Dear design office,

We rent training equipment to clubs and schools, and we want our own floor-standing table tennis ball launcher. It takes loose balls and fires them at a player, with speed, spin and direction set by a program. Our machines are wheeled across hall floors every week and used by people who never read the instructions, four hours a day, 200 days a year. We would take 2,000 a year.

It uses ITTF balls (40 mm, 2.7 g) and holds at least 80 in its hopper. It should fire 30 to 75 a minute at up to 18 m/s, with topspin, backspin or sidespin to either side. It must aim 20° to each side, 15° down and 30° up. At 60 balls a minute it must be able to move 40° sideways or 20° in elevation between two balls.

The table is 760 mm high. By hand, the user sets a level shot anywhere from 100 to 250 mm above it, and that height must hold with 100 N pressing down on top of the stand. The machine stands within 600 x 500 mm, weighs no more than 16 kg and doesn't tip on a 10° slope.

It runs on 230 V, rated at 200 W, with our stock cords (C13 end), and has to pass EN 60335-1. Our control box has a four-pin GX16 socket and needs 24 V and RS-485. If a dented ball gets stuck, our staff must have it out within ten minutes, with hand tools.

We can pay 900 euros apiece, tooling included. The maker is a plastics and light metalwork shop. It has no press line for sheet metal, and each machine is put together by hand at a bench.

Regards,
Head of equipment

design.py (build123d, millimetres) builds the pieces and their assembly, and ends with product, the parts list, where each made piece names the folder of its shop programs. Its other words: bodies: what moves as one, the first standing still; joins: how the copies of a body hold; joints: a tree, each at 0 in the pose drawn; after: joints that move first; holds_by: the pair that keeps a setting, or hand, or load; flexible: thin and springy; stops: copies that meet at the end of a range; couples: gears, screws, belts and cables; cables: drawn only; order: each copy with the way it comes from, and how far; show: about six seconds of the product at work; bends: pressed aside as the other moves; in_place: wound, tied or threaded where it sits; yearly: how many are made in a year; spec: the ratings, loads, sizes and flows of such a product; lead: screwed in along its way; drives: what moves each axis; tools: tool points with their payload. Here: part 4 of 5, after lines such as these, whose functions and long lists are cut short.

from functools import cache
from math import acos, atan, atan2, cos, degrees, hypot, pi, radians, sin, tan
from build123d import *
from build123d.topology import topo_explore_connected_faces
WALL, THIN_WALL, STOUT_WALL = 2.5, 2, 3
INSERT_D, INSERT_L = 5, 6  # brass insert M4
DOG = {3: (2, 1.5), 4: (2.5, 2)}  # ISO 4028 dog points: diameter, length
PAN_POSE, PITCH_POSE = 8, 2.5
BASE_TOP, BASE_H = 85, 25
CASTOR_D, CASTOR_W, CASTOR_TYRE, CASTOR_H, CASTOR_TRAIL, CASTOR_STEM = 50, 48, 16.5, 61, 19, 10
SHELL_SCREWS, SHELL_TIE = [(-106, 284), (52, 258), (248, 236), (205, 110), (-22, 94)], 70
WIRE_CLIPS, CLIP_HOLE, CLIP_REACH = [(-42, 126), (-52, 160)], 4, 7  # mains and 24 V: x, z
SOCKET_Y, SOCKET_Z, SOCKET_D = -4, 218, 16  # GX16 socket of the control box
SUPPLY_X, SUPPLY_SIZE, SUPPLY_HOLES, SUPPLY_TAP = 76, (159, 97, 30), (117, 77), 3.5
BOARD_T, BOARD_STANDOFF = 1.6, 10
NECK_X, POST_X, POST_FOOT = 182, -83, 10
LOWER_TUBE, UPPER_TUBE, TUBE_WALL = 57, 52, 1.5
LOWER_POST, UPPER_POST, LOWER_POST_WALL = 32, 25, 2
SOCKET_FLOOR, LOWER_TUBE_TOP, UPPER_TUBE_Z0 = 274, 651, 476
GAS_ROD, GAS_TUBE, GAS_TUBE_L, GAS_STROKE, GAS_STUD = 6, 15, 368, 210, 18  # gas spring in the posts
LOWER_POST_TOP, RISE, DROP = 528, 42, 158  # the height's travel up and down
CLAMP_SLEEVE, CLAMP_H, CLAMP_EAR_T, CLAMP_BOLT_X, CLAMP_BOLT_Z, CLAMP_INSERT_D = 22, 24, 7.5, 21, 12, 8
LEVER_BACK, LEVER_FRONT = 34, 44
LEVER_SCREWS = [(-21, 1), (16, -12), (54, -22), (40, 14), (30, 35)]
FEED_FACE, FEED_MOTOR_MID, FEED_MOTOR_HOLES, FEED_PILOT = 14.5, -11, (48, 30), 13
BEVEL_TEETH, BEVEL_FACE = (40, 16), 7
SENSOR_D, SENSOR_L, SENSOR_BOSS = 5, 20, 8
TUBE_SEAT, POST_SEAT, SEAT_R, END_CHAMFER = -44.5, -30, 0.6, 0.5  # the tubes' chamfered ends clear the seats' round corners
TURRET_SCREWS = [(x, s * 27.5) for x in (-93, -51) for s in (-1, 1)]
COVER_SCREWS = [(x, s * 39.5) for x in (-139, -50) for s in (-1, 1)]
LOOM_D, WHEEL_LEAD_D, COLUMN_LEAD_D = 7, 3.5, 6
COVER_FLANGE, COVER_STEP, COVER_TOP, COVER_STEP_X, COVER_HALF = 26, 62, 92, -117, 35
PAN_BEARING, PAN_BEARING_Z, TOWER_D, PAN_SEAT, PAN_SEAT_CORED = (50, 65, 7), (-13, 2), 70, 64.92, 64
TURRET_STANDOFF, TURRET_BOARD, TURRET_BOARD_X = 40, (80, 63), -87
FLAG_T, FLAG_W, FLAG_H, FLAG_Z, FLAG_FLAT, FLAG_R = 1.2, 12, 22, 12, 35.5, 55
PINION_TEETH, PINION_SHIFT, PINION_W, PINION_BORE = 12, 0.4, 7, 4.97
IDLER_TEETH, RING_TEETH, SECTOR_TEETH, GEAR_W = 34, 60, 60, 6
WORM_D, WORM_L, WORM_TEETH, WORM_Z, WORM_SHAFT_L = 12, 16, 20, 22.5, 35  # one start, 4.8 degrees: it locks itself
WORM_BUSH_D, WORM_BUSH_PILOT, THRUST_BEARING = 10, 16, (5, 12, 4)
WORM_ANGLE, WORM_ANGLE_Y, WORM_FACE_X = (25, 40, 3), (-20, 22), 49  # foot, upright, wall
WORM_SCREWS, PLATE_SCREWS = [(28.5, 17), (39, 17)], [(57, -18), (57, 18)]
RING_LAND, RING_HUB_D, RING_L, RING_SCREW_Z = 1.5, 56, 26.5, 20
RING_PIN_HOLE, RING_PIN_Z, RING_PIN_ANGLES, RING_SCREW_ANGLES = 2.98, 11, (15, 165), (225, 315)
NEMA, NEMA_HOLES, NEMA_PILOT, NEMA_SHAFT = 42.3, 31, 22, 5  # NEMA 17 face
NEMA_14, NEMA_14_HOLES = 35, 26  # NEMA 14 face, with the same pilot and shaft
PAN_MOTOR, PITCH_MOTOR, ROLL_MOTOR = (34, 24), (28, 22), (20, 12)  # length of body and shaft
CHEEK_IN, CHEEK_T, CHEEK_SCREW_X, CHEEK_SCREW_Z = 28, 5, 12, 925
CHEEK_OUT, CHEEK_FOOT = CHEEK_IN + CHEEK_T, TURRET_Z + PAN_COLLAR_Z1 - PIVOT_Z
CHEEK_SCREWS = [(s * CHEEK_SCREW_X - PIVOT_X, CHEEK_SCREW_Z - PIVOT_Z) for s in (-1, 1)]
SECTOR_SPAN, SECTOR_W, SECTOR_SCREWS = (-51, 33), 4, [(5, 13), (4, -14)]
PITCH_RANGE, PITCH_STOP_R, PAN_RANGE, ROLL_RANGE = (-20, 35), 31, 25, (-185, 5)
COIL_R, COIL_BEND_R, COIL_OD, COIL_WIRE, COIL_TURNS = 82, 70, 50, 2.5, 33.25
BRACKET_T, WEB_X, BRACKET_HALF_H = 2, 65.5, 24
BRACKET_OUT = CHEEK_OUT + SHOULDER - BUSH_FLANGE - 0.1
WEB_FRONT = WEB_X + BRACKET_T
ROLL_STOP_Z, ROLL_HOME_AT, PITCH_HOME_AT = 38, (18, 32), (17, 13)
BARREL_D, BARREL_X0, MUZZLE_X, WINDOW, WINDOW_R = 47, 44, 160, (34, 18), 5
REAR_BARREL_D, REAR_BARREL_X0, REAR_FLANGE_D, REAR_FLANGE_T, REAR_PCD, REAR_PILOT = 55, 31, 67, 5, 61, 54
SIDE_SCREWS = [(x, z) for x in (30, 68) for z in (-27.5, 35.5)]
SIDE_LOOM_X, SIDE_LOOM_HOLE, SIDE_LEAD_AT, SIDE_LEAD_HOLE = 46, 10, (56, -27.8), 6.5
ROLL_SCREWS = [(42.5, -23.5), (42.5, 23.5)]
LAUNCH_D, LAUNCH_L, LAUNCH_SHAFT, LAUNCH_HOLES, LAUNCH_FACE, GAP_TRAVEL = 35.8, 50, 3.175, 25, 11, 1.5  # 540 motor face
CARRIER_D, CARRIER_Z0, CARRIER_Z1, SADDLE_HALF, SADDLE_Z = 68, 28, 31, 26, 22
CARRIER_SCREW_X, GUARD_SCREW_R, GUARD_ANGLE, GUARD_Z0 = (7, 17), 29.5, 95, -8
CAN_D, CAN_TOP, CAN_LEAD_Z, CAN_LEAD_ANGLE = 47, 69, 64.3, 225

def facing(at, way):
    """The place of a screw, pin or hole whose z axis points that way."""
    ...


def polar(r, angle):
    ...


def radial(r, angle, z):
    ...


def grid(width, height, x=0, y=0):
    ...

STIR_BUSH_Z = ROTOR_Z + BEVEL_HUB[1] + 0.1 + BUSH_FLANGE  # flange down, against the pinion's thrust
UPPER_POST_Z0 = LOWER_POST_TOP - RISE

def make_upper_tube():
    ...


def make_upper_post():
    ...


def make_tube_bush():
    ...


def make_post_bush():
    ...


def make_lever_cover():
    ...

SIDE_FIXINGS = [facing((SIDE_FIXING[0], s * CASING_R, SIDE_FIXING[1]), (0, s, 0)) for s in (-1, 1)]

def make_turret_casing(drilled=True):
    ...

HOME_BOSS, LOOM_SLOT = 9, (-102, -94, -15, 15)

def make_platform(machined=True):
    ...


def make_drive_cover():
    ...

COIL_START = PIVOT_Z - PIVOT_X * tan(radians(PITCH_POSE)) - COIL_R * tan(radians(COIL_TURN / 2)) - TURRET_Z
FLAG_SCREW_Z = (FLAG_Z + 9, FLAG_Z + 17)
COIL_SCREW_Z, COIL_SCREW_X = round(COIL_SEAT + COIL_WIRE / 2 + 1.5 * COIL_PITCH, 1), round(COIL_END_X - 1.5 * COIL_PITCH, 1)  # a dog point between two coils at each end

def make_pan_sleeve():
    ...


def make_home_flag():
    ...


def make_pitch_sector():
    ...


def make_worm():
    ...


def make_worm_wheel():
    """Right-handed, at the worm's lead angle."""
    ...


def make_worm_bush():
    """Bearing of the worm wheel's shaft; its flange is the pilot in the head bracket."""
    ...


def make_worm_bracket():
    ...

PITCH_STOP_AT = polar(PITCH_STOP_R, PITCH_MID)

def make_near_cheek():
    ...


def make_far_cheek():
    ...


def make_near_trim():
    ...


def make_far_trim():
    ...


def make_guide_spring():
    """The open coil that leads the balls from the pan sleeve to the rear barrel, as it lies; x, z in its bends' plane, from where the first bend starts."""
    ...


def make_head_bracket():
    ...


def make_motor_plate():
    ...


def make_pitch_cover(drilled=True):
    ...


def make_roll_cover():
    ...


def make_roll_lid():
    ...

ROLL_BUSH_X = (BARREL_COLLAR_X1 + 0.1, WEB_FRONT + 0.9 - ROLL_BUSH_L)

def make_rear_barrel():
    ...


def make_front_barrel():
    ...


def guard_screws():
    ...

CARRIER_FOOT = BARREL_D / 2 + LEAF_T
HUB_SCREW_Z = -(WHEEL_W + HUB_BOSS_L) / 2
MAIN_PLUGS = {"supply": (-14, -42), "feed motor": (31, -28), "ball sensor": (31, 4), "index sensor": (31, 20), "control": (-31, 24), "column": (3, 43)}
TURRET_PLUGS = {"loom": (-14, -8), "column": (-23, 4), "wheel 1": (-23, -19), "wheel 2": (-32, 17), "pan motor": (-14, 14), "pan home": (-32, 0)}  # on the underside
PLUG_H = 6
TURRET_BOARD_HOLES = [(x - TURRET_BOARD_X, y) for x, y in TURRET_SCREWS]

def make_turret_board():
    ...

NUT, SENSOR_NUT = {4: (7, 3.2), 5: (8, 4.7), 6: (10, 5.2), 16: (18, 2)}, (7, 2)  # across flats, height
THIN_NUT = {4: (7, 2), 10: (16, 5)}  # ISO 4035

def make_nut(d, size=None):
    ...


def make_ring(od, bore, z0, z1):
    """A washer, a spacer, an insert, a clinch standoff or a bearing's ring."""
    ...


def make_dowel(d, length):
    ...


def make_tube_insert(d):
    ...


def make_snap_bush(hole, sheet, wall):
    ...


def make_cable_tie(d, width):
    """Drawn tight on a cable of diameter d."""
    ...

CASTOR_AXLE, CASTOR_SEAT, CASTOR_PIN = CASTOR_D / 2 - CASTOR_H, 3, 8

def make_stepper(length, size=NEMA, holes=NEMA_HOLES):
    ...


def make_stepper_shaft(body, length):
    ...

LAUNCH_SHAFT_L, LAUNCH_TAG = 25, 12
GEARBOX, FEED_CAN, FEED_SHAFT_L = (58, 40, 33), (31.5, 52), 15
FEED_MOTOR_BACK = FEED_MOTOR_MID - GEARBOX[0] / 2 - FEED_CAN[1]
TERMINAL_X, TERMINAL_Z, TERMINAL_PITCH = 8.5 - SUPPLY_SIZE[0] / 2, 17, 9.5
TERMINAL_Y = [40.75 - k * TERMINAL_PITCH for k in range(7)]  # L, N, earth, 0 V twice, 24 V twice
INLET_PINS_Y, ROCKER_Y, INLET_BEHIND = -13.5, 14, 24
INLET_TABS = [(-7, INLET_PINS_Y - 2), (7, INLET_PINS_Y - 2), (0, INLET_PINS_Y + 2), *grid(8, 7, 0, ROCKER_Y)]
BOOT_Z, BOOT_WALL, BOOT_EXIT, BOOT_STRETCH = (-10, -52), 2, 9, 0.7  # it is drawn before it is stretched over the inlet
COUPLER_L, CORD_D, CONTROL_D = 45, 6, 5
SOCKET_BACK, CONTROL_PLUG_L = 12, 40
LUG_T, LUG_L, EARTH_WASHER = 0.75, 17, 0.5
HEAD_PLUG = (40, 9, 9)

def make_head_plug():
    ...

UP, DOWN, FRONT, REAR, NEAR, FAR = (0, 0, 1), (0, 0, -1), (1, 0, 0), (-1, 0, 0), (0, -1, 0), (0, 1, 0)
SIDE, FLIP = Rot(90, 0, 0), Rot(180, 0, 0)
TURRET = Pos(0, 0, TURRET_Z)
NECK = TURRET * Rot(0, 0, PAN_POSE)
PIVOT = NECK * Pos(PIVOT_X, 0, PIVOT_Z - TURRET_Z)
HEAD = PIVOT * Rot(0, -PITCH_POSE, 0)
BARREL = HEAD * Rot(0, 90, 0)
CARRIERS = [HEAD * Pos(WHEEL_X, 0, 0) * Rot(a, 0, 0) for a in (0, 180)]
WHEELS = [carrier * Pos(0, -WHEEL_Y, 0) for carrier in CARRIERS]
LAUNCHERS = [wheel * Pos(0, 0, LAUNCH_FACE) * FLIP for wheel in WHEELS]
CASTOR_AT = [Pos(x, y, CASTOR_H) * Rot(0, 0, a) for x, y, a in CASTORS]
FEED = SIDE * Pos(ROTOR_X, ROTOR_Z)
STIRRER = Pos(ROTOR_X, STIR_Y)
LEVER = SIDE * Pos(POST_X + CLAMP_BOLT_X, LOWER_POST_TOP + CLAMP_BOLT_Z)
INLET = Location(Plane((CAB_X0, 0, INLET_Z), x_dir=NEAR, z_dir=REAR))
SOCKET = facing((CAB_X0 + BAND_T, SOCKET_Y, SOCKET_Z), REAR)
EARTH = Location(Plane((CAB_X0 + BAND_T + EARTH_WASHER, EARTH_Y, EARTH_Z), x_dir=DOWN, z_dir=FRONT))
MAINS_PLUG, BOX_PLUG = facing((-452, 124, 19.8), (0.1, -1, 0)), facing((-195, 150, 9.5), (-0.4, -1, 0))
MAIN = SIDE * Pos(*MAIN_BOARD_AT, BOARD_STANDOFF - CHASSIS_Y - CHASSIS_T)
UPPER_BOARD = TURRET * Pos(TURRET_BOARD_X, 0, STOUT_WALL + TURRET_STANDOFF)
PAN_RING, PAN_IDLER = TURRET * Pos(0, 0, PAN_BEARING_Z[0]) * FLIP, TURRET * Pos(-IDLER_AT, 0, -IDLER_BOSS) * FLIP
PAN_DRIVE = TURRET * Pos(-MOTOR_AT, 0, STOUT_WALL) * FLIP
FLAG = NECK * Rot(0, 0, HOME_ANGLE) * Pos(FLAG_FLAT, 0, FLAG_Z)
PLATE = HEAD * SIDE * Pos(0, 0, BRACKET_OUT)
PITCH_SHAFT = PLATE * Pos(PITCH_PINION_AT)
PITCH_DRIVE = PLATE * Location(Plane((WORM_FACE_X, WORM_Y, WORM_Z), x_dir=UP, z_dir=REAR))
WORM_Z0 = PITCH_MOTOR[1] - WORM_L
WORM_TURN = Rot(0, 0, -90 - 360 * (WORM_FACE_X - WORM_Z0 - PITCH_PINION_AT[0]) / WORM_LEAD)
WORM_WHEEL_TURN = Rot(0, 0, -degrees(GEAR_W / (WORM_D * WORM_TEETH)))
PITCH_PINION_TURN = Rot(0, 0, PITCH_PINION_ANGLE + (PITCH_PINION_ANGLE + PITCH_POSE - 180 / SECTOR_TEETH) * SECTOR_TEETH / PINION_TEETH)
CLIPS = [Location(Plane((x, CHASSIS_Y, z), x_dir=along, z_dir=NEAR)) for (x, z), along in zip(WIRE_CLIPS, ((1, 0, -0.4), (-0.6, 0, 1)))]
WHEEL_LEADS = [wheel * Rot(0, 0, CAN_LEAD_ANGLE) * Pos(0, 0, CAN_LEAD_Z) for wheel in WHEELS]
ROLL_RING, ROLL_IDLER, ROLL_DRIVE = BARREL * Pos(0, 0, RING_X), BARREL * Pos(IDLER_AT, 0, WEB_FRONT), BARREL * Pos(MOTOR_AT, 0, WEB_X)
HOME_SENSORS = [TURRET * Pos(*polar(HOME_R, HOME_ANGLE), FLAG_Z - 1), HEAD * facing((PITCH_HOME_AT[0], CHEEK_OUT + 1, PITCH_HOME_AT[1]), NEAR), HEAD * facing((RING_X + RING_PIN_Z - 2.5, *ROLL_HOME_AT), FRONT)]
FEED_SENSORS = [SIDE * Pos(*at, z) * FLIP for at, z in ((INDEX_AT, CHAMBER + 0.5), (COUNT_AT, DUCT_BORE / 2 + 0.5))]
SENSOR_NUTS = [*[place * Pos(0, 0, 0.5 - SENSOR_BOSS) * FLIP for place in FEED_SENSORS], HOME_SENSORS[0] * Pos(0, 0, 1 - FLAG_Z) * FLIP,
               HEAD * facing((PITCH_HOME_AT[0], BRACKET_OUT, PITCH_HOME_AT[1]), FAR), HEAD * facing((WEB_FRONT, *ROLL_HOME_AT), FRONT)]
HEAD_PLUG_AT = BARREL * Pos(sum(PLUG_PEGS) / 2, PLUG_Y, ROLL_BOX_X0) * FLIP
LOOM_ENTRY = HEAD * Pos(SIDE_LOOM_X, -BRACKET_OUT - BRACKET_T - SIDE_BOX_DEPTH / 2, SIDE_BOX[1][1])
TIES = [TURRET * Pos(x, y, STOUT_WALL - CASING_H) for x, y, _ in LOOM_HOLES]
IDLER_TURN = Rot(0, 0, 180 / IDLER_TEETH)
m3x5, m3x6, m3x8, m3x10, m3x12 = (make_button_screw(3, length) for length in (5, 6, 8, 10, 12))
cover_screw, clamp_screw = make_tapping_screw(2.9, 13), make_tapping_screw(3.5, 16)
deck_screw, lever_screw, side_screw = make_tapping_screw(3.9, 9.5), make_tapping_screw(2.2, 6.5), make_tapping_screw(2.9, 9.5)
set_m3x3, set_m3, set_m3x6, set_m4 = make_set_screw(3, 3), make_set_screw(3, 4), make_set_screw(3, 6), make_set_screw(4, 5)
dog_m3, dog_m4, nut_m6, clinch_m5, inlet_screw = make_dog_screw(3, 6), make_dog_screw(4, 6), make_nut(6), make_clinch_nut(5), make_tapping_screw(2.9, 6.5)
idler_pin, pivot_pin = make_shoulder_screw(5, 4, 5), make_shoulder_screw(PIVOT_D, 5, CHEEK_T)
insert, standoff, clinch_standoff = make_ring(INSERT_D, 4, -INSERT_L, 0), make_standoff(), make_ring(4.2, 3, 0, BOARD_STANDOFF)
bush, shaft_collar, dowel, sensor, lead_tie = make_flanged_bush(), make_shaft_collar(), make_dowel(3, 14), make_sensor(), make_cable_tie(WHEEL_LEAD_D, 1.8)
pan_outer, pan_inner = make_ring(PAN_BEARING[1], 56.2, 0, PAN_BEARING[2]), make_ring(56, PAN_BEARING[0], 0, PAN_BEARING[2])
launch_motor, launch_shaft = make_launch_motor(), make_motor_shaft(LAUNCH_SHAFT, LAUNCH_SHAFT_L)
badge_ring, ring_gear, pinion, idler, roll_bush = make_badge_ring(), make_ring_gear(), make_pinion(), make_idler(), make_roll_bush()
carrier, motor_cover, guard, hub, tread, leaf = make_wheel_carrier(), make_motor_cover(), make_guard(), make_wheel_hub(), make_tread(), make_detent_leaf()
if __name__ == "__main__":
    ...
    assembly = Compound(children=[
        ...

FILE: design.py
        LEVER * Pos(0, 0, LEVER_FRONT) * make_lever_cover(),  # Lever cover-1
        *[LEVER * Pos(x, z, LEVER_FRONT + THIN_WALL) * lever_screw for x, z in LEVER_SCREWS],  # Lever screw
        Pos(0, 0, UPPER_TUBE_Z0) * make_upper_tube(),  # Upper tube-1
        Pos(0, 0, UPPER_TUBE_Z0) * make_tube_bush(),  # Tube bush-1
        Pos(POST_X, 0, UPPER_POST_Z0) * make_upper_post(),  # Upper post-1
        Pos(POST_X, 0, UPPER_POST_Z0) * make_post_bush(),  # Post bush-1
        TURRET * facing((POST_X, 0, POST_SEAT), DOWN) * make_tube_insert(UPPER_POST - 2 * TUBE_WALL),  # Upper post insert-1
        TURRET * Pos(POST_X, 0, POST_SEAT + STOUT_WALL) * nut_m6,  # Post nut-2

        TURRET * make_turret_casing(),  # Turret casing-1
        TIES[0] * make_cable_tie(LOOM_D, 2.5),  # Loom tie-1

        *[place * lead_tie for place in (*TIES[1:3], *[lead * Pos(CAN_D / 2 - THIN_WALL - 1, 0, 0) * Rot(0, -90, 0) for lead in WHEEL_LEADS])],  # Wheel lead tie
        TIES[3] * make_cable_tie(COLUMN_LEAD_D, 2.5),  # Column lead tie-1
        TURRET * make_platform(),  # Platform-1
        *[TURRET * facing((x, y, -STOUT_WALL), DOWN) * m3x12 for x, y in TURRET_SCREWS],  # Casing screw
        *[TURRET * place * Pos(0, 0, -0.05) * side_screw for place in SIDE_FIXINGS],  # Casing side screw
        *[TURRET * Pos(x, y, STOUT_WALL) * standoff for x, y in TURRET_SCREWS],  # Standoff
        UPPER_BOARD * make_turret_board(),  # Turret board-1
        *[UPPER_BOARD * Pos(x, y, BOARD_T) * m3x6 for x, y in TURRET_BOARD_HOLES],  # Turret board screw
        TURRET * make_drive_cover(),  # Drive cover-1
        *[TURRET * Pos(x, y, COVER_FLANGE) * cover_screw for x, y in COVER_SCREWS],  # Drive cover screw
        PAN_DRIVE * Rot(0, 0, -90) * make_stepper(PAN_MOTOR[0]),  # Pan motor-1
        PAN_DRIVE * make_stepper_shaft(*PAN_MOTOR),  # Pan motor shaft-1
        *[PAN_DRIVE * Pos(x, y, STOUT_WALL) * m3x6 for x, y in grid(NEMA_HOLES, NEMA_HOLES)],  # Pan motor screw
        PAN_DRIVE * Pos(0, 0, PAN_MOTOR[1] - PINION_W) * pinion,  # Pinion-1
        PAN_IDLER * insert,  # Idler insert-1
        PAN_IDLER * IDLER_TURN * idler,  # Idler-1
        PAN_IDLER * idler_pin,  # Idler pin-1
        *[TURRET * Pos(0, 0, z) * pan_outer for z in PAN_BEARING_Z],  # Pan bearing outer ring
        *[TURRET * Pos(0, 0, z) * pan_inner for z in PAN_BEARING_Z],  # Pan bearing inner ring
        NECK * make_pan_sleeve(),  # Pan sleeve-1
        PAN_RING * ring_gear,  # Ring gear-1
        *[PAN_RING * radial(BARREL_D / 2 + 4.98, a, RING_SCREW_Z) * set_m4 for a in RING_SCREW_ANGLES],  # Pan set screw
        FLAG * make_home_flag(),  # Home flag-1
        *[FLAG * facing((FLAG_T, 0, z - FLAG_Z), FRONT) * m3x6 for z in FLAG_SCREW_Z],  # Flag screw
        *[place * sensor for place in HOME_SENSORS],  # Home sensor
        *[place * make_nut(SENSOR_D, SENSOR_NUT) for place in SENSOR_NUTS],  # Sensor nut

        NECK * Pos(0, 0, COIL_START) * make_guide_spring(),  # Guide spring-1
        *[place * dog_m3 for place in (NECK * radial(COIL_OD / 2, 90, COIL_SCREW_Z), BARREL * radial(COIL_OD / 2, 180, COIL_SCREW_X))],  # Guide screw
        PIVOT * SIDE * Pos(0, 0, CHEEK_IN) * make_near_cheek(),  # Near cheek-1
        PIVOT * SIDE * Pos(0, 0, -CHEEK_OUT) * make_far_cheek(),  # Far cheek-1
        *[PIVOT * facing((x, way[1] * CHEEK_OUT, z), way) * m3x10 for way in (NEAR, FAR) for x, z in CHEEK_SCREWS],  # Cheek screw
        PIVOT * SIDE * Pos(0, 0, CHEEK_OUT) * make_near_trim(),  # Near trim-1
        PIVOT * SIDE * Pos(0, 0, -CHEEK_OUT) * make_far_trim(),  # Far trim-1
        PIVOT * SIDE * Pos(0, 0, CHEEK_OUT) * make_pitch_sector(),  # Pitch sector-1
        *[PIVOT * SIDE * Pos(x, z, CHEEK_OUT + SECTOR_W) * m3x8 for x, z in SECTOR_SCREWS],  # Sector screw
        *[PIVOT * facing((0, way[1] * CHEEK_OUT, 0), way) * pivot_pin for way in (NEAR, FAR)],  # Pivot pin
        PIVOT * facing((PITCH_STOP_AT[0], CHEEK_OUT, PITCH_STOP_AT[1]), FAR) * pivot_pin,  # Pitch stop-1

        HEAD * make_head_bracket(),  # Head bracket-1
        *[HEAD * facing((0, way[1] * BRACKET_OUT, 0), way) * bush for way in (NEAR, FAR)],  # Pivot bush
        PLATE * make_motor_plate(),  # Motor plate-1
        PLATE * Pos(*SIDE_LEAD_AT, BRACKET_T) * make_snap_bush(SIDE_LEAD_HOLE, BRACKET_T, 0.5),  # Lead bush-1
        *[PLATE * Pos(x, z, BRACKET_T) * m3x5 for x, z in PLATE_SCREWS],  # Motor plate screw
        PLATE * make_worm_bracket(),  # Worm bracket-1
        *[PLATE * Pos(x, z, BRACKET_T + WORM_ANGLE[2]) * m3x8 for x, z in WORM_SCREWS],  # Worm bracket screw
        PITCH_DRIVE * make_stepper(PITCH_MOTOR[0], NEMA_14, NEMA_14_HOLES),  # Pitch motor-1
        PITCH_DRIVE * make_stepper_shaft(*PITCH_MOTOR),  # Pitch motor shaft-1
        *[PITCH_DRIVE * Pos(x, y, WORM_ANGLE[2]) * m3x6 for x, y in grid(NEMA_14_HOLES, NEMA_14_HOLES)],  # Pitch motor screw
        PITCH_DRIVE * Pos(0, 0, WORM_Z0) * make_ring(THRUST_BEARING[1], THRUST_BEARING[0] + 0.2, -THRUST_BEARING[2], -1.1),  # Thrust bearing seat-1
        PITCH_DRIVE * Pos(0, 0, WORM_Z0) * make_ring(THRUST_BEARING[1] - 0.2, THRUST_BEARING[0], -1.05, 0),  # Thrust bearing washer-1
        PITCH_DRIVE * Pos(0, 0, WORM_Z0) * WORM_TURN * make_worm(),  # Worm-1
        PITCH_SHAFT * make_worm_bush(),  # Worm bush-1
        PITCH_SHAFT * Pos(0, 0, WORM_Z - GEAR_W / 2) * WORM_WHEEL_TURN * make_worm_wheel(),  # Worm wheel-1
        PITCH_SHAFT * Pos(0, 0, WORM_Z + GEAR_W / 2 + 0.2 - WORM_SHAFT_L) * make_dowel(NEMA_SHAFT, WORM_SHAFT_L),  # Worm wheel shaft-1
        PITCH_SHAFT * Pos(0, 0, -BRACKET_T - 0.1 - PINION_W) * PITCH_PINION_TURN * pinion,  # Pinion-2
        PLATE * Pos(0, 0, BRACKET_T) * make_pitch_cover(),  # Pitch cover-1
        LOOM_ENTRY * Pos(0, 0, 0.25) * FLIP * make_snap_bush(SIDE_LOOM_HOLE, THIN_WALL + 0.2, 1.5),  # Loom grip-1
        *[PLATE * Pos(x, z, BRACKET_T + THIN_WALL) * m3x5 for x, z in SIDE_SCREWS],  # Pitch cover screw
        BARREL * make_rear_barrel(),  # Rear barrel-1
        *[BARREL * Pos(*polar(REAR_PCD / 2, 45 + 90 * k), WEB_FRONT) * m3x6 for k in range(4)],  # Barrel screw
        *[BARREL * Pos(0, 0, x) * roll_bush for x in ROLL_BUSH_X],  # Roll bush
        ROLL_DRIVE * Rot(0, 0, -90) * make_stepper(ROLL_MOTOR[0]),  # Roll motor-1
        ROLL_DRIVE * make_stepper_shaft(*ROLL_MOTOR),  # Roll motor shaft-1
        *[ROLL_DRIVE * Pos(x, y, BRACKET_T) * m3x6 for x, y in grid(NEMA_HOLES, NEMA_HOLES)],  # Roll motor screw
        ROLL_DRIVE * Pos(0, 0, ROLL_MOTOR[1] - PINION_W - 1) * pinion,  # Pinion-3
        ROLL_IDLER * IDLER_TURN * idler,  # Idler-2
        ROLL_IDLER * idler_pin,  # Idler pin-2
        BARREL * Pos(-ROLL_STOP_Z, 0, WEB_FRONT) * idler_pin,  # Roll stop-1
        BARREL * Pos(-ROLL_STOP_Z, 0, WEB_X) * FLIP * Rot(0, 0, 30) * make_nut(4, THIN_NUT[4]),  # Roll stop nut-1
        BARREL * Pos(0, 0, WEB_X) * make_roll_cover(),  # Roll cover-1
        BARREL * Pos(0, 0, WEB_FRONT) * make_roll_lid(),  # Roll lid-1
        *[BARREL * facing((x, y, WEB_X - THIN_WALL), DOWN) * cover_screw for x, y in ROLL_SCREWS],  # Roll cover screw
        HEAD_PLUG_AT * make_head_plug(),  # Head connector-1

        BARREL * make_front_barrel(),  # Front barrel-1
        ROLL_RING * ring_gear,  # Ring gear-2
        *[ROLL_RING * radial(BARREL_D / 2 - 0.02, a, RING_SCREW_Z) * dog_m4 for a in RING_SCREW_ANGLES],  # Roll set screw
        *[ROLL_RING * radial(BARREL_D / 2, a, RING_PIN_Z) * dowel for a in RING_PIN_ANGLES],  # Stop pin
        *[place * Pos(0, 0, BARREL_D / 2) * leaf for place in CARRIERS],  # Detent leaf
        *[place * carrier for place in CARRIERS],  # Wheel carrier
        *[place * Pos(x, 0, CARRIER_FOOT + 2.2) * m3x5 for place in CARRIERS for x in CARRIER_SCREW_X],  # Carrier screw
        *[place * launch_motor for place in LAUNCHERS],  # Wheel motor
        *[place * launch_shaft for place in LAUNCHERS],  # Wheel motor shaft
        *[place * Pos(s * LAUNCH_HOLES / 2, 0, THIN_WALL) * m3x5 for place in LAUNCHERS for s in (-1, 1)],  # Wheel motor screw
        *[place * hub for place in WHEELS],  # Wheel hub
        *[place * tread for place in WHEELS],  # Tread
        *[place * radial(LAUNCH_SHAFT / 2 + 4, -90, HUB_SCREW_Z) * set_m3 for place in WHEELS],  # Hub set screw
        *[place * Pos(0, 0, CARRIER_Z0) * guard for place in WHEELS],  # Wheel guard
        *[place * Pos(0, 0, CARRIER_Z1) * motor_cover for place in WHEELS],  # Motor cover
        *[place * Pos(x, y, CARRIER_Z1 + THIN_WALL) * cover_screw for place in WHEELS for x, y in guard_screws()],  # Guard screw
    ])


# ================================================================ product
def point(frame, *at):
    return [round(v, 3) for v in (frame * Pos(*at)).position]


def way(frame, direction):
    return [round(v, 5) for v in (frame * Pos(direction)).position - frame.position]


def copies(name, count):
    return [f"{name}-{k + 1}" for k in range(count)]


def made(name, material, finish, **more):
    return {name: {"folder": name.lower().replace(" ", "_"), "material": material, "finish": finish, **more}}


def bought(what, material, finish, grams, *threads):
    return {"bought": what, "material": material, "finish": finish, "grams": grams, "threads": list(threads)}


def standard(what, *names, **more):
    return {name: {"bought": what, **more} for name in names}


def thread(male, d, pitch, start, end):
    return {"male": male, "d": d, "pitch": pitch, "from": list(start), "to": list(end)}


def stepper(name, what, grams, spacing=NEMA_HOLES):
    holes = [thread(False, 3, 0.5, (x, y, 0), (x, y, -4.5)) for x, y in grid(spacing, spacing)]
    return {name: bought(what, "laminated steel", "black paint", grams - 4, *holes), name + " shaft": bought(what, "stainless steel 303", "ground steel", 4)}


def dog_screw(d, pitch, length, grams):
    return bought(f"set screw with dog point ISO 4028 M{d} x {length}", "alloy steel 45H", "blackened steel", grams, thread(True, d, pitch, (0, 0, 0), (0, 0, length - DOG[d][1])))


def hinge(name, on, moves, frame, axis=UP, **more):
    return {"name": name, "type": "hinge", "on": on, "moves": moves, "at": point(frame, 0, 0, 0), "axis": way(frame, axis), **more}


def put(names, source=None, travel=0, frame=Location()):
    step = {"put": [names] if isinstance(names, str) else names}
    return {**step, "from": way(frame, source), "travel": travel} if source else step


def via(body, frame, *spots):
    """Points of a cable on one body: each a place, or a place and a heading."""
    return [(body, point(frame, *s[0]), way(frame, s[1])) if len(s) == 2 else (body, point(frame, *s), None) for s in spots]


def cable(d, finish, *runs):
    spots = [spot for run in runs for spot in run]
    chord = lambda k: (Vector(spots[k + 1][1]) - Vector(spots[k][1])).normalized()
    headings = [Vector(spot[2] or chord(k - 1) + chord(k)).normalized() for k, spot in enumerate(spots)]
    return {"d": d, "finish": finish, "through": [[body, at, [round(v, 4) for v in heading]] for (body, at, _), heading in zip(spots, headings)]}


def inside(*spots):
    return via("frame", Location(), *spots)


def inlet_tab(k, heading):
    return via("frame", INLET, ((*INLET_TABS[k], -INLET_BEHIND - 7), heading))


def boot_exit(x, y):
    return via("frame", INLET, *[((x, y, BOOT_Z[1] + z), DOWN) for z in (BOOT_WALL, 0)])


def clipped(k, aside):
    return via("frame", CLIPS[k], *[((x, 0, CLIP_REACH + aside), FRONT) for x in (-2.5, 2.5)])


def terminal(k, heading):
    return inside(((SUPPLY_X + TERMINAL_X - 3, TERMINAL_Y[k], BASE_TOP + TERMINAL_Z + 1.5), heading))


def main_plug(name, heading, aside=(0, 0)):
    return via("frame", MAIN * Pos(aside), ((*MAIN_PLUGS[name], BOARD_T + PLUG_H), heading))


def turret_plug(name, heading=DOWN):
    return via("turret", UPPER_BOARD, ((*TURRET_PLUGS[name], -PLUG_H), heading))


def through_casing(hole, slot_y, *between):
    """From the slot in the platform through a tie and a hole in the casing's floor."""
    return via("turret", TURRET, ((sum(LOOM_SLOT[:2]) / 2, slot_y, STOUT_WALL), DOWN), *between) + via("turret", TIES[hole], ((0, 0, 4), DOWN), ((0, 0, -STOUT_WALL), DOWN))


def wheel_end(k):
    return via("barrel", WHEEL_LEADS[k], *[((x, 0, 0), REAR) for x in (CAN_D / 2 + 1, CAN_D / 2 - THIN_WALL - 2.5, LAUNCH_TAG + 2)])


def hank(turns, z):
    """Spare cord, wound into a hank on the floor."""
    return inside(*[(x, y + 4 * k, z + 6 * k) for k in range(turns) for x, y in ((-402, 66), (-424, 92), (-402, 108), (-368, 92), (-330, 78), (-308, 98), (-330, 116), (-368, 90))])


LUG_END = via("frame", EARTH, ((LUG_L, 0, NUT[4][1] + 1.65), REAR))
HEAD_SPLICE = via("head", HEAD, ((SIDE_LOOM_X + 3, -BRACKET_OUT - 32, -NEMA / 2 - 2.5), FAR), ((SIDE_LEAD_AT[0], -BRACKET_OUT - 3, SIDE_LEAD_AT[1]), FAR))
HEAD_BRANCH = via("head", HEAD_PLUG_AT, ((-HEAD_PLUG[0] / 2, -2, HEAD_PLUG[2] / 2), REAR))
BLACK, GREY, BRIGHT, BLACK_STEEL, DARK, ANODISED = "black plastic", "#403f3d plastic", "aluminium", "black paint", "blackened steel", "black anodised"
CASTOR, LAUNCH = "hooded twin castor, 50 mm wheels, M10 stem, with brake", "brushed DC motor 540, 24 V, 9000 rpm, 0.028 N m, ball bearings, suppressed"
SUPPLY, GAS = "enclosed power supply 24 V 200 W, 8.3 A, 159 x 97 x 30, with terminal cover", f"gas spring 6/15, stroke {GAS_STROKE}, length 585, 35 N, damped, M6 studs"
THRUST = "miniature thrust ball bearing F5-12M, 5 x 12 x 4"
WORM, MAINS = "DC worm gear motor 5840, 24 V, 30 rpm, 1.8 N m, 8 mm D shaft, suppressed", "IEC appliance inlet with switch and fuse, C14, 10 A, snap-in, 1.5 mm"

product = {
    "name": "Y&T table tennis robot",
    "yearly": 2000,
    "pieces": {
        **made("Base", "PP-GF30", BLACK), **made("Base plate", "mild steel S235", BLACK_STEEL),
        **made("Cabinet band", "steel DC01", "#333333 paint"), **made("Chassis plate", "steel DC01", "zinc steel"),
        **made("Near shell", "ABS V0", GREY), **made("Far shell", "ABS V0", GREY), **made("Badge ring", "ABS", "chrome"), **made("Deck", "ABS", BLACK),
        **made("Near channel", "PC", "clear"), **made("Far channel", "PC", "clear"), **made("Duct hatch", "PC", "clear"), **made("Inlet leaf", "stainless spring steel 301", "stainless steel", flexible=True),
        **made("Feed rotor", "acetal (POM)", "white plastic"), **made("Rotor hub", "stainless steel 303", "stainless steel"), **made("Mast clamp", "aluminium 6061-T6", BRIGHT),
        **made("Rotor shaft", "stainless steel 303", "stainless steel"), **made("Bevel wheel", "zinc", "zinc"), **made("Bevel pinion", "zinc", "zinc"),
        **made("Stirrer shaft", "stainless steel 303", DARK), **made("Stirrer post", "acetal (POM)", BLACK), **made("Stirrer hub", "aluminium 6061-T6", BRIGHT),
        **made("Neck tube", "aluminium 6063-T6", BRIGHT), **made("Neck collar", "acetal (POM)", BLACK),
        **made("Hopper", "ABS", GREY, inside="#d5dcc0 plastic"), **made("Hopper rim", "ABS", BLACK),
        **made("Liner", "PVC", "grey plastic"), **made("Lower tube", "aluminium 6063-T6", BRIGHT), **made("Upper tube", "aluminium 6063-T6", BRIGHT),
        **made("Lower post", "aluminium 6063-T6", BRIGHT), **made("Upper post", "aluminium 6063-T6", BRIGHT),
        **made("Tube bush", "acetal (POM)", "white plastic"), **made("Post bush", "acetal (POM)", "white plastic"),
        **made("Tube collar", "PA6", "#aab0b6 plastic"), **made("Height clamp", "PA6-GF30", BLACK), **made("Clamp lever", "PA6-GF30", BLACK), **made("Lever cover", "ABS", BLACK),
        **made("Turret casing", "PA6-GF30", BLACK), **made("Platform", "PA6-GF30", BLACK), **made("Drive cover", "ABS", "#2c2c2e plastic"),
        **made("Pan sleeve", "aluminium 6061-T6", ANODISED), **made("Home flag", "steel DC01", "zinc steel"),
        **made("Ring gear", "aluminium 6061-T6", ANODISED), **made("Pinion", "brass C360", "brass"), **made("Idler", "acetal (POM)", BLACK),
        **made("Near cheek", "mild steel S235", BLACK_STEEL), **made("Far cheek", "mild steel S235", BLACK_STEEL),
        **made("Near trim", "ABS", "chrome"), **made("Far trim", "ABS", "chrome"), **made("Pitch sector", "steel C45", DARK),
        **made("Worm", "free-cutting steel 11SMnPb30", "steel"), **made("Worm wheel", "phosphor bronze", "bronze"), **made("Worm bush", "phosphor bronze", "bronze"), **made("Worm bracket", "aluminium 6063-T6", BRIGHT),
        **made("Head bracket", "steel DC01", BLACK_STEEL), **made("Motor plate", "steel DC01", BLACK_STEEL), **made("Pitch cover", "ABS", "#2c2c2e plastic"),
        **made("Roll cover", "ABS", BLACK), **made("Roll lid", "ABS", BLACK), **made("Rear barrel", "aluminium 6061-T6", ANODISED),
        **made("Roll bush", "PTFE", "white plastic"), **made("Front barrel", "aluminium 6061-T6", BRIGHT), **made("Detent leaf", "stainless spring steel 301", "stainless steel", flexible=True),
        **made("Wheel carrier", "PA6-GF30", BLACK), **made("Motor cover", "ABS", BLACK), **made("Wheel guard", "PC", "clear"),
        **made("Wheel hub", "aluminium 6061-T6", BRIGHT), **made("Tread", "foam", "#e5401e plastic"),
        **made("Main board", "FR4", "green plastic"), **made("Turret board", "FR4", "green plastic"),

        "Castor stem": bought(CASTOR, "zinc steel", "zinc steel", 23.3, thread(True, CASTOR_STEM, 1.5, (0, 0, 0), (0, 0, 15))),
        "Castor hood": bought(CASTOR, "pa6", BLACK, 30.6), "Castor wheels": bought(CASTOR, "pa6", BLACK, 34.6),
        "Power supply": bought(SUPPLY, "aluminium", "aluminium", 480, *[thread(False, 3, 0.5, (x, y, 0), (x, y, SUPPLY_TAP)) for x, y in grid(*SUPPLY_HOLES)]),
        "Terminal cover": bought(SUPPLY, "pc", "clear", 1.5), "Inlet boot": bought("insulating boot for a snap-in IEC inlet with switch, 250 V", "soft pvc (rubber)", BLACK, 12),
        "Wire clip": bought("push-mount cable clip, nylon, loop 5.6, for a 4 mm hole, 2 mm panel", "pa66", "white plastic", 0.4),
        "Base sleeve": bought("round spacer M6 x 16, bore 6.4, outside 10, steel", "zinc steel", "zinc steel", 5.8),
        "Gas spring rod": bought(GAS, "steel C35", "chrome", 53, thread(True, GAS_ROD, 1, (0, 0, 0), (0, 0, -GAS_STUD))),
        "Gas spring tube": bought(GAS, "mild steel S235", BLACK_STEEL, 150, thread(True, GAS_ROD, 1, (0, 0, 0), (0, 0, -GAS_STUD))),
        "Stirrer finger": {**bought("close-wound spring finger, wire 1.2, 8 x 78, with dipped tip", "stainless spring steel 302", "stainless steel", 12), "flexible": True},
        "Thrust bearing seat": bought(THRUST, "bearing steel", "ground steel", 1.5), "Thrust bearing washer": bought(THRUST, "bearing steel", "ground steel", 0.7),
        "Guide screw": dog_screw(3, 0.5, 6, 0.2), "Roll set screw": dog_screw(4, 0.7, 6, 0.35),
        "Mains inlet": bought(MAINS, "pa6", BLACK, 27), "Mains switch rocker": bought(MAINS, "pc", "red plastic", 1.5),
        "Cord coupler": bought("IEC 60320 C13 coupler, moulded on its cord 3 x 0.75 mm2", "pvc", BLACK, 25),
        "Mains plug": bought("European mains plug CEE 7/7, 10 A, moulded on its cord 3 x 0.75 mm2", "pvc", BLACK, 140),
        "Control socket": bought("GX aviation connector, 16 mm panel socket, 4 pins, 125 V, 5 A", "zinc alloy, nickel plated", "nickel", 11.8, thread(True, SOCKET_D, 1, (0, 0, 0), (0, 0, 11.5))),
        "Socket nut": bought("panel nut M16 x 1", "brass, nickel plated", "nickel", 1.4, thread(False, SOCKET_D, 1, (0, 0, 0), (0, 0, 2))),
        "Control plug": bought("GX aviation plug GX16-4, 4 contacts, 7 mm cable, 200 V, 5 A", "zinc alloy, nickel plated", "nickel", 23.6, thread(False, SOCKET_D, 1, (0, 0, 4.5), (0, 0, 11.7))),
        "Earth lug": bought("insulated ring lug M4", "copper, tinned", "tin", 0.6),
        "Toothed washer": bought("serrated lock washer DIN 6798 A 4.3", "spring steel", "zinc steel", 0.14),
        "Lead bush": bought("nylon snap bushing for a 6.5 mm hole, 2 mm panel", "pa6", BLACK, 0.1),
        "Loom grip": bought("nylon cable grip for a round 10 mm hole, 7 mm cable, 2 mm panel", "pa6", BLACK, 0.3),
        "Cable bush": bought("strain relief bushing, hole 11.1 x 10, round cord 6", "pa6", BLACK, 1.17),
        "Feed motor": bought(WORM, "zinc alloy", "zinc alloy", 390, *[thread(False, 4, 0.7, (x, y, 0), (x, y, -6)) for x, y in grid(*FEED_MOTOR_HOLES, FEED_MOTOR_MID)]),
        "Feed motor shaft": bought(WORM, "steel", "steel", 18.7),
        **stepper("Pan motor", "NEMA stepper motor 17, 42 x 34, round shaft 5, 0.26 N m, 0.8 A", 220),
        **stepper("Pitch motor", "NEMA stepper motor 14, 35 x 28, round shaft 5, 0.12 N m, 1 A", 130, NEMA_14_HOLES),
        **stepper("Roll motor", "NEMA stepper motor 17, 42 x 20, round shaft 5 x 12, 0.14 N m, 0.7 A", 140),
        "Wheel motor": bought(LAUNCH, "steel", "zinc steel", 158, *[thread(False, 3, 0.5, (s * LAUNCH_HOLES / 2, 0, 0), (s * LAUNCH_HOLES / 2, 0, -4)) for s in (-1, 1)]),
        "Wheel motor shaft": bought(LAUNCH, "steel", "steel", 2),
        "Home sensor": bought("inductive proximity home switch M5 x 0.5 x 20, NPN, 10-30 V", "stainless steel", "stainless steel", 3, thread(True, SENSOR_D, 0.5, (0, 0, 0), (0, 0, 1 - SENSOR_L))),
        "Feed sensor": bought("diffuse optical sensor M5 x 0.5 x 20, NPN, 10-30 V", "stainless steel", "stainless steel", 3, thread(True, SENSOR_D, 0.5, (0, 0, 0), (0, 0, 1 - SENSOR_L))),
        "Sensor nut": bought("lock nut M5 x 0.5, 7 across flats", "stainless steel", "stainless steel", 0.4, thread(False, SENSOR_D, 0.5, (0, 0, 0), (0, 0, SENSOR_NUT[1]))),
        "Head connector": bought("in-line connector, 8 poles, 3 A, latched, with snap pegs", "pa6", "#b4b4b0 plastic", 4),
        "Guide spring": {**bought("open coil ball guide spring, wire 2.5, outside 50, pitch 4.7, 33 turns", "stainless spring steel 302", "stainless steel", 190), "flexible": True},
        "Pan bearing outer ring": bought("thin section bearing 50 x 65 x 7, radial, 6.1 kN", "bearing steel", "ground steel", 30.5),
        "Pan bearing inner ring": bought("thin section bearing 50 x 65 x 7, radial, 6.1 kN", "bearing steel", "ground steel", 20.7),
        **standard("BEARING 6801", "Feed bearing outer ring", "Feed bearing inner ring"),
        **{name: bought("flanged plain bush 6 x 8 x 4, flange 12, plastic", "filled pa6 with solid lubricant", "dark grey plastic", 0.22) for name in ("Stirrer bush", "Pivot bush")},
        **{name: bought("shoulder screw 5 x 10, M4 x 5, 12.9", "alloy steel 12.9", DARK, 3.8, thread(True, 4, 0.7, (0, 0, 0), (0, 0, -5))) for name in ("Idler pin", "Roll stop")},
        **{name: bought("low head shoulder screw 6 x 10, M5 x 5, 12.9", "alloy steel 12.9", DARK, 4.7, thread(True, 5, 0.8, (0, 0, 0), (0, 0, -CHEEK_T))) for name in ("Pivot pin", "Pitch stop")},
        "Pinch spacer": bought("round spacer M5 x 2.5, bore 5.3, outside 10, nylon", "pa6", BLACK, 0.16),
        **{name: {**bought("cable tie 2.5 x 100, nylon, 80 N", "pa66", BLACK, 0.15), "flexible": True} for name in ("Loom tie", "Column lead tie")},
        "Wheel lead tie": {**bought("miniature cable tie 1.8 x 71, nylon, 36 N", "pa66", BLACK, 0.05), "flexible": True},
        "Clamp nut": bought("flanged press-in insert M6, knurled", "brass", "brass", 2.4, thread(False, 6, 1, (0, 0, 0.3 - CLAMP_EAR_T), (0, 0, 5))),
        "Shaft collar": bought("shaft collar DIN 705 A 6", "steel", "zinc steel", 5, thread(False, 4, 0.7, (0, -6, 4), (0, -3, 4))),
        "Lower post insert": bought("threaded tube insert M6 for tube 32 x 2", "zinc steel", "zinc steel", 22, thread(False, 6, 1, (0, 0, 0), (0, 0, 8))),
        "Upper post insert": bought("threaded tube insert M6 for tube 25 x 1.5", "zinc steel", "zinc steel", 14, thread(False, 6, 1, (0, 0, 0), (0, 0, 8))),
        "Shell tie": bought("hexagon standoff M4 x 70, male-female, 7 across flats, steel", "zinc steel", "zinc steel", 23, thread(True, 4, 0.7, (0, 0, 0), (0, 0, -INSERT_L)), thread(False, 4, 0.7, (0, 0, SHELL_TIE), (0, 0, SHELL_TIE - 10))),
        "Standoff": bought("hexagon standoff M3 x 40, female-female, 5.5 across flats, brass", "brass", "brass", 8.2, *[thread(False, 3, 0.5, (0, 0, a), (0, 0, b)) for a, b in ((0, 8), (TURRET_STANDOFF, TURRET_STANDOFF - 8))]),
        # Set screws, shoulder screws and the turret's and head's screws in metal threads are set with thread lock, which isn't listed
        **standard("ISO7380 M3x5", "Pitch cover screw", "Carrier screw", "Wheel motor screw", "Motor plate screw", finish=DARK),
        **standard("ISO7380 M3x6", "Supply screw", "Main board screw", "Turret board screw", "Pan motor screw", "Flag screw", "Pitch motor screw", "Barrel screw", "Roll motor screw"),
        **standard("ISO7380 M3x8", "Sector screw", "Worm bracket screw"), **standard("ISO7380 M3x10", "Cheek screw"), **standard("ISO7380 M3x12", "Casing screw"),
        **standard("ISO7380 M4x6", "Chassis screw", finish=DARK), **standard("ISO7380 M4x8", "Feed motor screw", "Shell screw", "Hatch screw", finish=DARK),
        **standard("ISO7380 M4x12", "Earth screw", finish="zinc steel"), **standard("ISO7380 M4x20", "Leg screw", finish="zinc steel"),
        **standard("ISO7380 M5x16", "Pinch screw", finish="zinc steel"), **standard("ISO7380 M5x10", "Mast screw"), **standard("ISO4017 M6x50", "Clamp bolt"),
        **standard("ISO4762 M4x45", "Channel screw"), **standard("ISO4762 M5x70", "Mast bolt"), **standard("ISO4762 M6x30", "Base bolt"),
        **standard("ISO4026 M3x3", "Bevel set screw"), **standard("ISO4026 M3x4", "Hub set screw"), **standard("ISO4026 M3x6", "Neck set screw"),
        **standard("ISO4026 M4x3", "Collar set screw"), **standard("ISO4026 M4x5", "Stirrer set screw", "Pan set screw"),
        **standard("TAPPING 2.9x13", "Drive cover screw", "Roll cover screw", "Guard screw", finish=DARK),
        **standard("TAPPING 2.9x9.5", "Casing side screw", finish=DARK), **standard("TAPPING 3.5x16", "Socket screw"), **standard("TAPPING 3.9x9.5", "Deck screw"), **standard("TAPPING 2.2x6.5", "Lever screw"), **standard("TAPPING 2.9x6.5", "Inlet leaf screw"),
        **standard("ISO4032 M4", "Earth nut"), **standard("ISO4032 M5", "Pinch nut"), **standard("ISO4032 M6", "Post nut"), **standard("ISO7089 M6", "Clamp washer"), **standard("CLINCH M5", "Mast nut"), **standard("ISO2338 5x35", "Worm wheel shaft"),
        **standard("ISO4035 M4", "Roll stop nut"), **standard("ISO4035 M10", "Castor nut"), **standard("CLINCH M4", "Chassis nut", "Channel nut"),
        **standard("ISO2338 3x14", "Stop pin"), **standard("INSERT M4x6", "Shell insert", "Idler insert", "Hatch insert"), **standard("CLINCH M6", "Clinch nut"), **standard("STANDOFF M3x10", "Clinch standoff"),
    },
    "bodies": {
        "frame": ["Base-1"],
        "rocker": ["Mains switch rocker-1"],
        **{f"castor {k}": [f"Castor hood-{k}"] for k in range(1, 5)},
        **{f"castor wheels {k}": [f"Castor wheels-{k}"] for k in range(1, 5)},
        "feeder": ["Feed rotor-1", "Rotor hub-1", "Feed motor shaft-1", "Rotor shaft-1", "Bevel wheel-1", "Bevel set screw-1", "Feed bearing inner ring-1"],
        "stirrer": ["Stirrer shaft-1", "Bevel pinion-1", "Bevel set screw-2", "Stirrer hub-1", "Stirrer finger-1", *copies("Stirrer set screw", 2), "Shaft collar-1", "Collar set screw-1"],
        "lever": ["Clamp lever-1", "Clamp bolt-1", "Clamp washer-1", "Lever cover-1", *copies("Lever screw", 5)],
        "turret": ["Turret casing-1", "Upper tube-1", "Tube bush-1", "Upper post-1", "Post bush-1", "Upper post insert-1", "Gas spring tube-1", "Post nut-2", "Platform-1", *copies("Casing screw", 4), *copies("Casing side screw", 2),
                   *copies("Standoff", 4), "Turret board-1", *copies("Turret board screw", 4), "Drive cover-1", *copies("Drive cover screw", 4), "Pan motor-1", *copies("Pan motor screw", 4),
                   "Idler insert-1", "Idler pin-1", *copies("Pan bearing outer ring", 2), "Home sensor-1", "Sensor nut-3", "Loom tie-1", "Column lead tie-1", *copies("Wheel lead tie", 2)],
        "pan rotor": ["Pan motor shaft-1", "Pinion-1"],
        "pan idler": ["Idler-1"],
        "neck": ["Pan sleeve-1", *copies("Pan bearing inner ring", 2), "Ring gear-1", *copies("Pan set screw", 2), "Home flag-1", *copies("Flag screw", 2), "Guide spring-1", "Guide screw-1", "Near cheek-1", "Far cheek-1",
                 *copies("Cheek screw", 4), "Near trim-1", "Far trim-1", "Pitch sector-1", *copies("Sector screw", 2), *copies("Pivot pin", 2), "Pitch stop-1"],
        "head": ["Head bracket-1", *copies("Pivot bush", 2), "Loom grip-1", "Motor plate-1", "Lead bush-1", "Pitch motor-1", *copies("Pitch motor screw", 4), "Pitch cover-1", *copies("Pitch cover screw", 4),
                 *copies("Motor plate screw", 2), "Worm bracket-1", *copies("Worm bracket screw", 2), "Worm bush-1", "Thrust bearing seat-1", "Guide screw-2",
                 "Rear barrel-1", *copies("Barrel screw", 4), *copies("Roll bush", 2), "Roll motor-1", *copies("Roll motor screw", 4), "Idler pin-2", "Roll stop-1", "Roll stop nut-1", "Roll cover-1", "Roll lid-1",
                 *copies("Roll cover screw", 2), "Head connector-1", "Home sensor-2", "Home sensor-3", "Sensor nut-4", "Sensor nut-5"],
        "pitch shaft": ["Worm wheel shaft-1", "Worm wheel-1", "Pinion-2"],
        "pitch rotor": ["Pitch motor shaft-1", "Worm-1", "Thrust bearing washer-1"],
        "roll rotor": ["Roll motor shaft-1", "Pinion-3"],
        "roll idler": ["Idler-2"],
        "barrel": ["Front barrel-1", "Ring gear-2", *copies("Roll set screw", 2), *copies("Stop pin", 2), *copies("Detent leaf", 2), *copies("Wheel carrier", 2), *copies("Carrier screw", 4),
                   *copies("Wheel motor", 2), *copies("Wheel motor screw", 4), *copies("Wheel guard", 2), *copies("Motor cover", 2), *copies("Guard screw", 4), *copies("Wheel lead tie", 4)[2:]],
        **{f"wheel {k}": [f"Wheel hub-{k}", f"Tread-{k}", f"Wheel motor shaft-{k}", f"Hub set screw-{k}"] for k in (1, 2)},
    },

    "joins": [
        *[[nut, "Cabinet band-1", "press"] for nut in copies("Clinch nut", 4)],
        *[[nut, "Chassis plate-1", "press"] for nut in copies("Clinch standoff", 4) + copies("Chassis nut", 4) + copies("Channel nut", 4) + copies("Mast nut", 2)],
        *[[clip, "Chassis plate-1", "snap"] for clip in copies("Wire clip", 2)], ["Inlet boot-1", "Mains inlet-1", "press"],
        *[[insert, "Near shell-1", "press"] for insert in copies("Shell insert", 5)], ["Idler insert-1", "Platform-1", "press"],
        *[[insert, "Far channel-1", "press"] for insert in copies("Hatch insert", 2)],  # knurled, and set with heat
        ["Mains inlet-1", "Cabinet band-1", "snap"], ["Cable bush-1", "Cabinet band-1", "snap"], ["Lead bush-1", "Motor plate-1", "snap"], ["Loom grip-1", "Pitch cover-1", "snap"],
        ["Cord coupler-1", "Mains inlet-1", "press"],  # only plugged in: the cord is detachable
        ["Badge ring-1", "Near shell-1", "glue"], ["Badge ring-2", "Far shell-1", "glue"],
        ["Feed rotor-1", "Rotor hub-1", "press"], ["Feed bearing inner ring-1", "Rotor hub-1", "press"], ["Rotor shaft-1", "Rotor hub-1", "glue"],
        ["Stirrer bush-1", "Near channel-1", "press"], ["Stirrer post-1", "Deck-1", "snap"], ["Hopper rim-1", "Hopper-1", "glue"],
        ["Lower tube-1", "Mast clamp-2", "clamp"], ["Liner-1", "Near channel-1", "clamp"], ["Neck tube-1", "Near channel-1", "clamp"], ["Turret casing-1", "Upper tube-1", "glue"],
        ["Lower post insert-1", "Lower post-1", "press"], ["Upper post insert-1", "Upper post-1", "press"],  # their barbed ribs are drawn plain
        ["Tube bush-1", "Upper tube-1", "snap"], ["Post bush-1", "Upper post-1", "snap"],
        ["Tube collar-1", "Lower tube-1", "clamp"], ["Height clamp-1", "Lower post-1", "glue"], ["Clamp nut-1", "Height clamp-1", "press"], ["Clamp bolt-1", "Clamp lever-1", "press"],
        *[[ring, "Platform-1", "press"] for ring in copies("Pan bearing outer ring", 2)],
        *[[ring, "Pan sleeve-1", "press"] for ring in copies("Pan bearing inner ring", 2)],
        ["Pinion-1", "Pan motor shaft-1", "press"], ["Pinion-2", "Worm wheel shaft-1", "press"], ["Pinion-3", "Roll motor shaft-1", "press"],
        ["Worm-1", "Pitch motor shaft-1", "press"], ["Worm wheel-1", "Worm wheel shaft-1", "press"], ["Worm bush-1", "Worm bracket-1", "press"],
        ["Guide spring-1", "Pan sleeve-1", "press"], ["Guide spring-1", "Rear barrel-1", "press"],  # its ends are wound down, and spring open in their seats
        ["Near trim-1", "Near cheek-1", "glue"], ["Far trim-1", "Far cheek-1", "glue"],
        *[[bush, "Head bracket-1", "press"] for bush in copies("Pivot bush", 2)],
        *[[bush, "Rear barrel-1", "press"] for bush in copies("Roll bush", 2)],
        *[[pin, "Ring gear-2", "press"] for pin in copies("Stop pin", 2)],
        ["Head connector-1", "Roll cover-1", "snap"], *[[f"Tread-{k}", f"Wheel hub-{k}", "glue"] for k in (1, 2)],
    ],
    "joints": [
        {**hinge("clamp", "frame", "lever", LEVER), "type": "screw", "pitch": 1, "range": [0, 360]},  # one turn frees the post; it has no stop there, and screws right out
        {**hinge("height", "frame", "turret", TURRET), "type": "slide", "range": [-DROP, RISE], "after": {"clamp": 360}, "holds_by": ["Height clamp-1", "Upper post-1"]},  # unclamped, the gas spring carries the turret and head
        # Pan, pitch and roll run between the controller's limits; their hard stops lie up to 2 degrees further on.
        hinge("pan", "turret", "neck", TURRET, range=[-PAN_RANGE - PAN_POSE, PAN_RANGE - PAN_POSE]),
        hinge("pan idler", "turret", "pan idler", PAN_IDLER, DOWN), hinge("pan rotor", "turret", "pan rotor", PAN_DRIVE, DOWN),
        hinge("pitch", "neck", "head", PIVOT, NEAR, range=[a - PITCH_POSE for a in PITCH_RANGE], flexes="Guide spring-1"),  # switched off, the worm holds the head
        hinge("pitch shaft", "head", "pitch shaft", PITCH_SHAFT), hinge("pitch rotor", "head", "pitch rotor", PITCH_DRIVE),
        hinge("roll", "head", "barrel", ROLL_RING, range=list(ROLL_RANGE)),
        hinge("roll idler", "head", "roll idler", ROLL_IDLER), hinge("roll rotor", "head", "roll rotor", ROLL_DRIVE),
        *[hinge(f"wheel {k}", "barrel", f"wheel {k}", place, DOWN) for k, place in enumerate(WHEELS, 1)],
        hinge("feed", "frame", "feeder", FEED, DOWN), hinge("stirrer", "frame", "stirrer", STIRRER * Pos(0, 0, STIR_BUSH_Z)),
        hinge("mains switch", "frame", "rocker", INLET * Pos(0, ROCKER_Y, 2), FAR, range=[0, 18]),
        *[hinge(f"swivel {k}", "frame", f"castor {k}", place) for k, place in enumerate(CASTOR_AT, 1)],
        *[hinge(f"castor wheels {k}", f"castor {k}", f"castor wheels {k}", place * Pos(CASTOR_TRAIL, 0, CASTOR_AXLE), FAR) for k, place in enumerate(CASTOR_AT, 1)],
    ],
    "stops": [
        {"joint": "height", "at": -DROP, "between": ["Turret casing-1", "Tube collar-1"]},
        {"joint": "height", "at": RISE, "between": ["Post bush-1", "Height clamp-1"]},
    ],
    "couples": [
        {"follows": "pan idler", "drive": "pan", "ratio": -RING_TEETH / IDLER_TEETH, "between": ["Idler-1", "Ring gear-1"]},
        {"follows": "pan rotor", "drive": "pan idler", "ratio": -IDLER_TEETH / PINION_TEETH, "between": ["Pinion-1", "Idler-1"]},
        {"follows": "pitch shaft", "drive": "pitch", "ratio": SECTOR_TEETH / PINION_TEETH, "between": ["Pinion-2", "Pitch sector-1"]},
        {"follows": "pitch rotor", "drive": "pitch shaft", "ratio": -WORM_TEETH, "between": ["Worm-1", "Worm wheel-1"]},
        {"follows": "roll idler", "drive": "roll", "ratio": -RING_TEETH / IDLER_TEETH, "between": ["Idler-2", "Ring gear-2"]},
        {"follows": "roll rotor", "drive": "roll idler", "ratio": -IDLER_TEETH / PINION_TEETH, "between": ["Pinion-3", "Idler-2"]},
        {"follows": "stirrer", "drive": "feed", "ratio": BEVEL_TEETH[0] / BEVEL_TEETH[1], "between": ["Bevel pinion-1", "Bevel wheel-1"]},
    ],
    "bends": [["Stirrer finger-1", "Hopper-1"]],
    "drives": [
        {"joint": "pan", "by": ["Pan motor-1", "Pan motor shaft-1"], "rated": 0.6, "peak": 1.1, "speed": 120},
        {"joint": "pitch", "by": ["Pitch motor-1", "Pitch motor shaft-1"], "rated": 1.8, "peak": 2.3, "speed": 60},
        {"joint": "roll", "by": ["Roll motor-1", "Roll motor shaft-1"], "rated": 0.35, "peak": 0.6, "speed": 120},
        *[{"joint": f"wheel {k}", "by": [f"Wheel motor-{k}", f"Wheel motor shaft-{k}"], "rated": 0.028, "peak": 0.045, "speed": 48000} for k in (1, 2)],
        {"joint": "feed", "by": ["Feed motor-1", "Feed motor shaft-1"], "rated": 1.8, "peak": 3, "speed": 144},
    ],
    "tools": [{"on": "Front barrel-1", "at": point(HEAD, MUZZLE_X, 0, 0), "payload_kg": 0.0027}],
    # Mains, 100 to 240 V: inlet, fuse and two-pole switch feed the supply; the switch cuts all drives. Band, supply and 0 V are earthed at one stud.
    #   Live and neutral are double-insulated; they run from the inlet's boot through a clip of their own to the covered terminals.
    # 24 V, 8.3 A, from the supply, fused with 8 A on the main board; all loads at their limits take 7.2 A. 5 V, 0.5 A, from a converter on each board.
    # Main board: three DRV8871 bridges for the feed motor (limit 1.2 A) and both wheel motors (2 A each, by the column lead, 8 x 0.25 mm2, and the wheel leads, 2 x 0.25 mm2);
    #   inputs for the index and ball sensors; RS-485 and fused 24 V to the control box and, by the column lead, to the turret.
    #   If the index pulse is late, the feeder backs off and tries again; after three tries it stops and the buzzer sounds.
    # Turret board: three DRV8825 drivers, each with its own enable, for the pan motor (1.13 A peak, own lead) and the pitch and roll motors (1 A peak each, loom);
    #   the pitch driver is off between moves; inputs for the three home sensors (own lead, loom).
    # The loom parts inside the pitch cover, for the pitch motor and the head connector.
    # Each lead is threaded first, and its contacts are then pushed into their plug; the boards' plugs aren't drawn
    "cables": [
        cable(CORD_D, "black rubber", via("frame", INLET, ((0, INLET_PINS_Y, COUPLER_L), UP)),
              inside((-203, -4, 92), (-226, -40, 18), (-222, -105, 3), (-248, -140, 3), (-305, -142, 3), (-368, -126, 3), (-386, -63, 3), (-376, 1, 3), (-366, 45, 3)),
              hank(2, 3), inside((-392, 52, 16), (-424, 38, 19)), via("frame", MAINS_PLUG, ((0, 0, 62), DOWN))),
        cable(CONTROL_D, "black rubber", via("frame", SOCKET, ((0, 0, CONTROL_PLUG_L), UP)),
              inside((-215, 12, 192), (-285, 70, 100), (-335, 112, 30), (-365, 152, 12), (-410, 172, 6), (-462, 196, 2.5), (-486, 172, 2.5), (-455, 150, 2.5), (-400, 150, 2.5), (-350, 135, 2.5),
                     (-322, 70, 2.5), (-316, -23, 2.5), (-296, -86, 2.5), (-270, -104, 2.5), (-249, -72, 2.5), (-240, 10, 2.5), (-226, 80, 5)), via("frame", BOX_PLUG, ((0, 0, CONTROL_PLUG_L), DOWN))),
        *[cable(2, colour, inlet_tab(k, DOWN), via("frame", INLET, ((x, -3, -INLET_BEHIND - 20), FAR)), inlet_tab(3 + 2 * k, UP)) for k, x, colour in ((0, -6, "brown plastic"), (1, 6, "blue plastic"))],
        *[cable(2.4, colour, inlet_tab(4 + 2 * k, DOWN), boot_exit(s * 1.4, 1.4), inside((-58, 13 - 2 * s, 136)), clipped(0, s * 1.3), inside((-22, 27 - 2 * s, 113)), terminal(k, FRONT))
          for k, s, colour in ((0, -1, "brown plastic"), (1, 1, "blue plastic"))],
        cable(2, "green plastic", inlet_tab(2, DOWN), boot_exit(0, -1.6), inside(((-61, -11, 138), NEAR), ((-73, -22, 138), REAR), ((-98, -23, 138), REAR)), LUG_END),
        cable(2, "green plastic", terminal(3, REAR), inside(((-9, sum(TERMINAL_Y[2:4]) / 2, 107), FAR)), terminal(2, FRONT)),
        cable(2, "green plastic", terminal(2, REAR), inside((-45, 8, 102), ((-90, -24, 108), (-1, -0.3, 0.3)), (-113, -22, 140)), LUG_END),
        *[cable(2.4, colour, terminal(k, REAR), inside((-24, -4 - 2 * s, 111), (-41, 15 - 2 * s, 141)), clipped(1, s * 1.3), inside((-64, 14 - 2 * s, 168), (-79, 3 - 2 * s, 175)), main_plug("supply", DOWN, (-2 * s, 0)))
          for k, s, colour in ((5, 1, "red plastic"), (4, -1, "black plastic"))],
        cable(4, "grey plastic", via("frame", SOCKET, ((0, 0, -SOCKET_BACK), DOWN)), inside(((-91, -9, 231), UP), ((-100, -4, 247), (-1, 1, 0))), main_plug("control", DOWN)),
        *[cable(1.6, colour, main_plug("feed motor", UP, (0, s * 1.25)), inside(((-37, 9, 194 + 2 * s), FRONT), ((-29, 18, 196 + 3 * s), FAR), ((-14, 28, 200 + 6 * s), FRONT)),
                via("frame", FEED, ((FEED_MOTOR_BACK - 4, s * 10.5, -FEED_FACE - GEARBOX[2] / 2), FRONT))) for s, colour in ((1, "red plastic"), (-1, "black plastic"))],
        cable(3, "grey plastic", main_plug("index sensor", UP), inside(((-42, -18, 241), NEAR), ((-10, -36, 240), FRONT), ((76, -38, 237), FRONT)), via("frame", FEED_SENSORS[0], ((0, 0, -SENSOR_L), UP))),
        cable(3, "grey plastic", main_plug("ball sensor", UP), inside(((-42, -18, 222), NEAR), (-5, -42, 208), ((120, -48, 180), FRONT), ((170, -53, 199), (1, 0, 0.5))), via("frame", FEED_SENSORS[1], ((0, 0, -SENSOR_L), UP))),
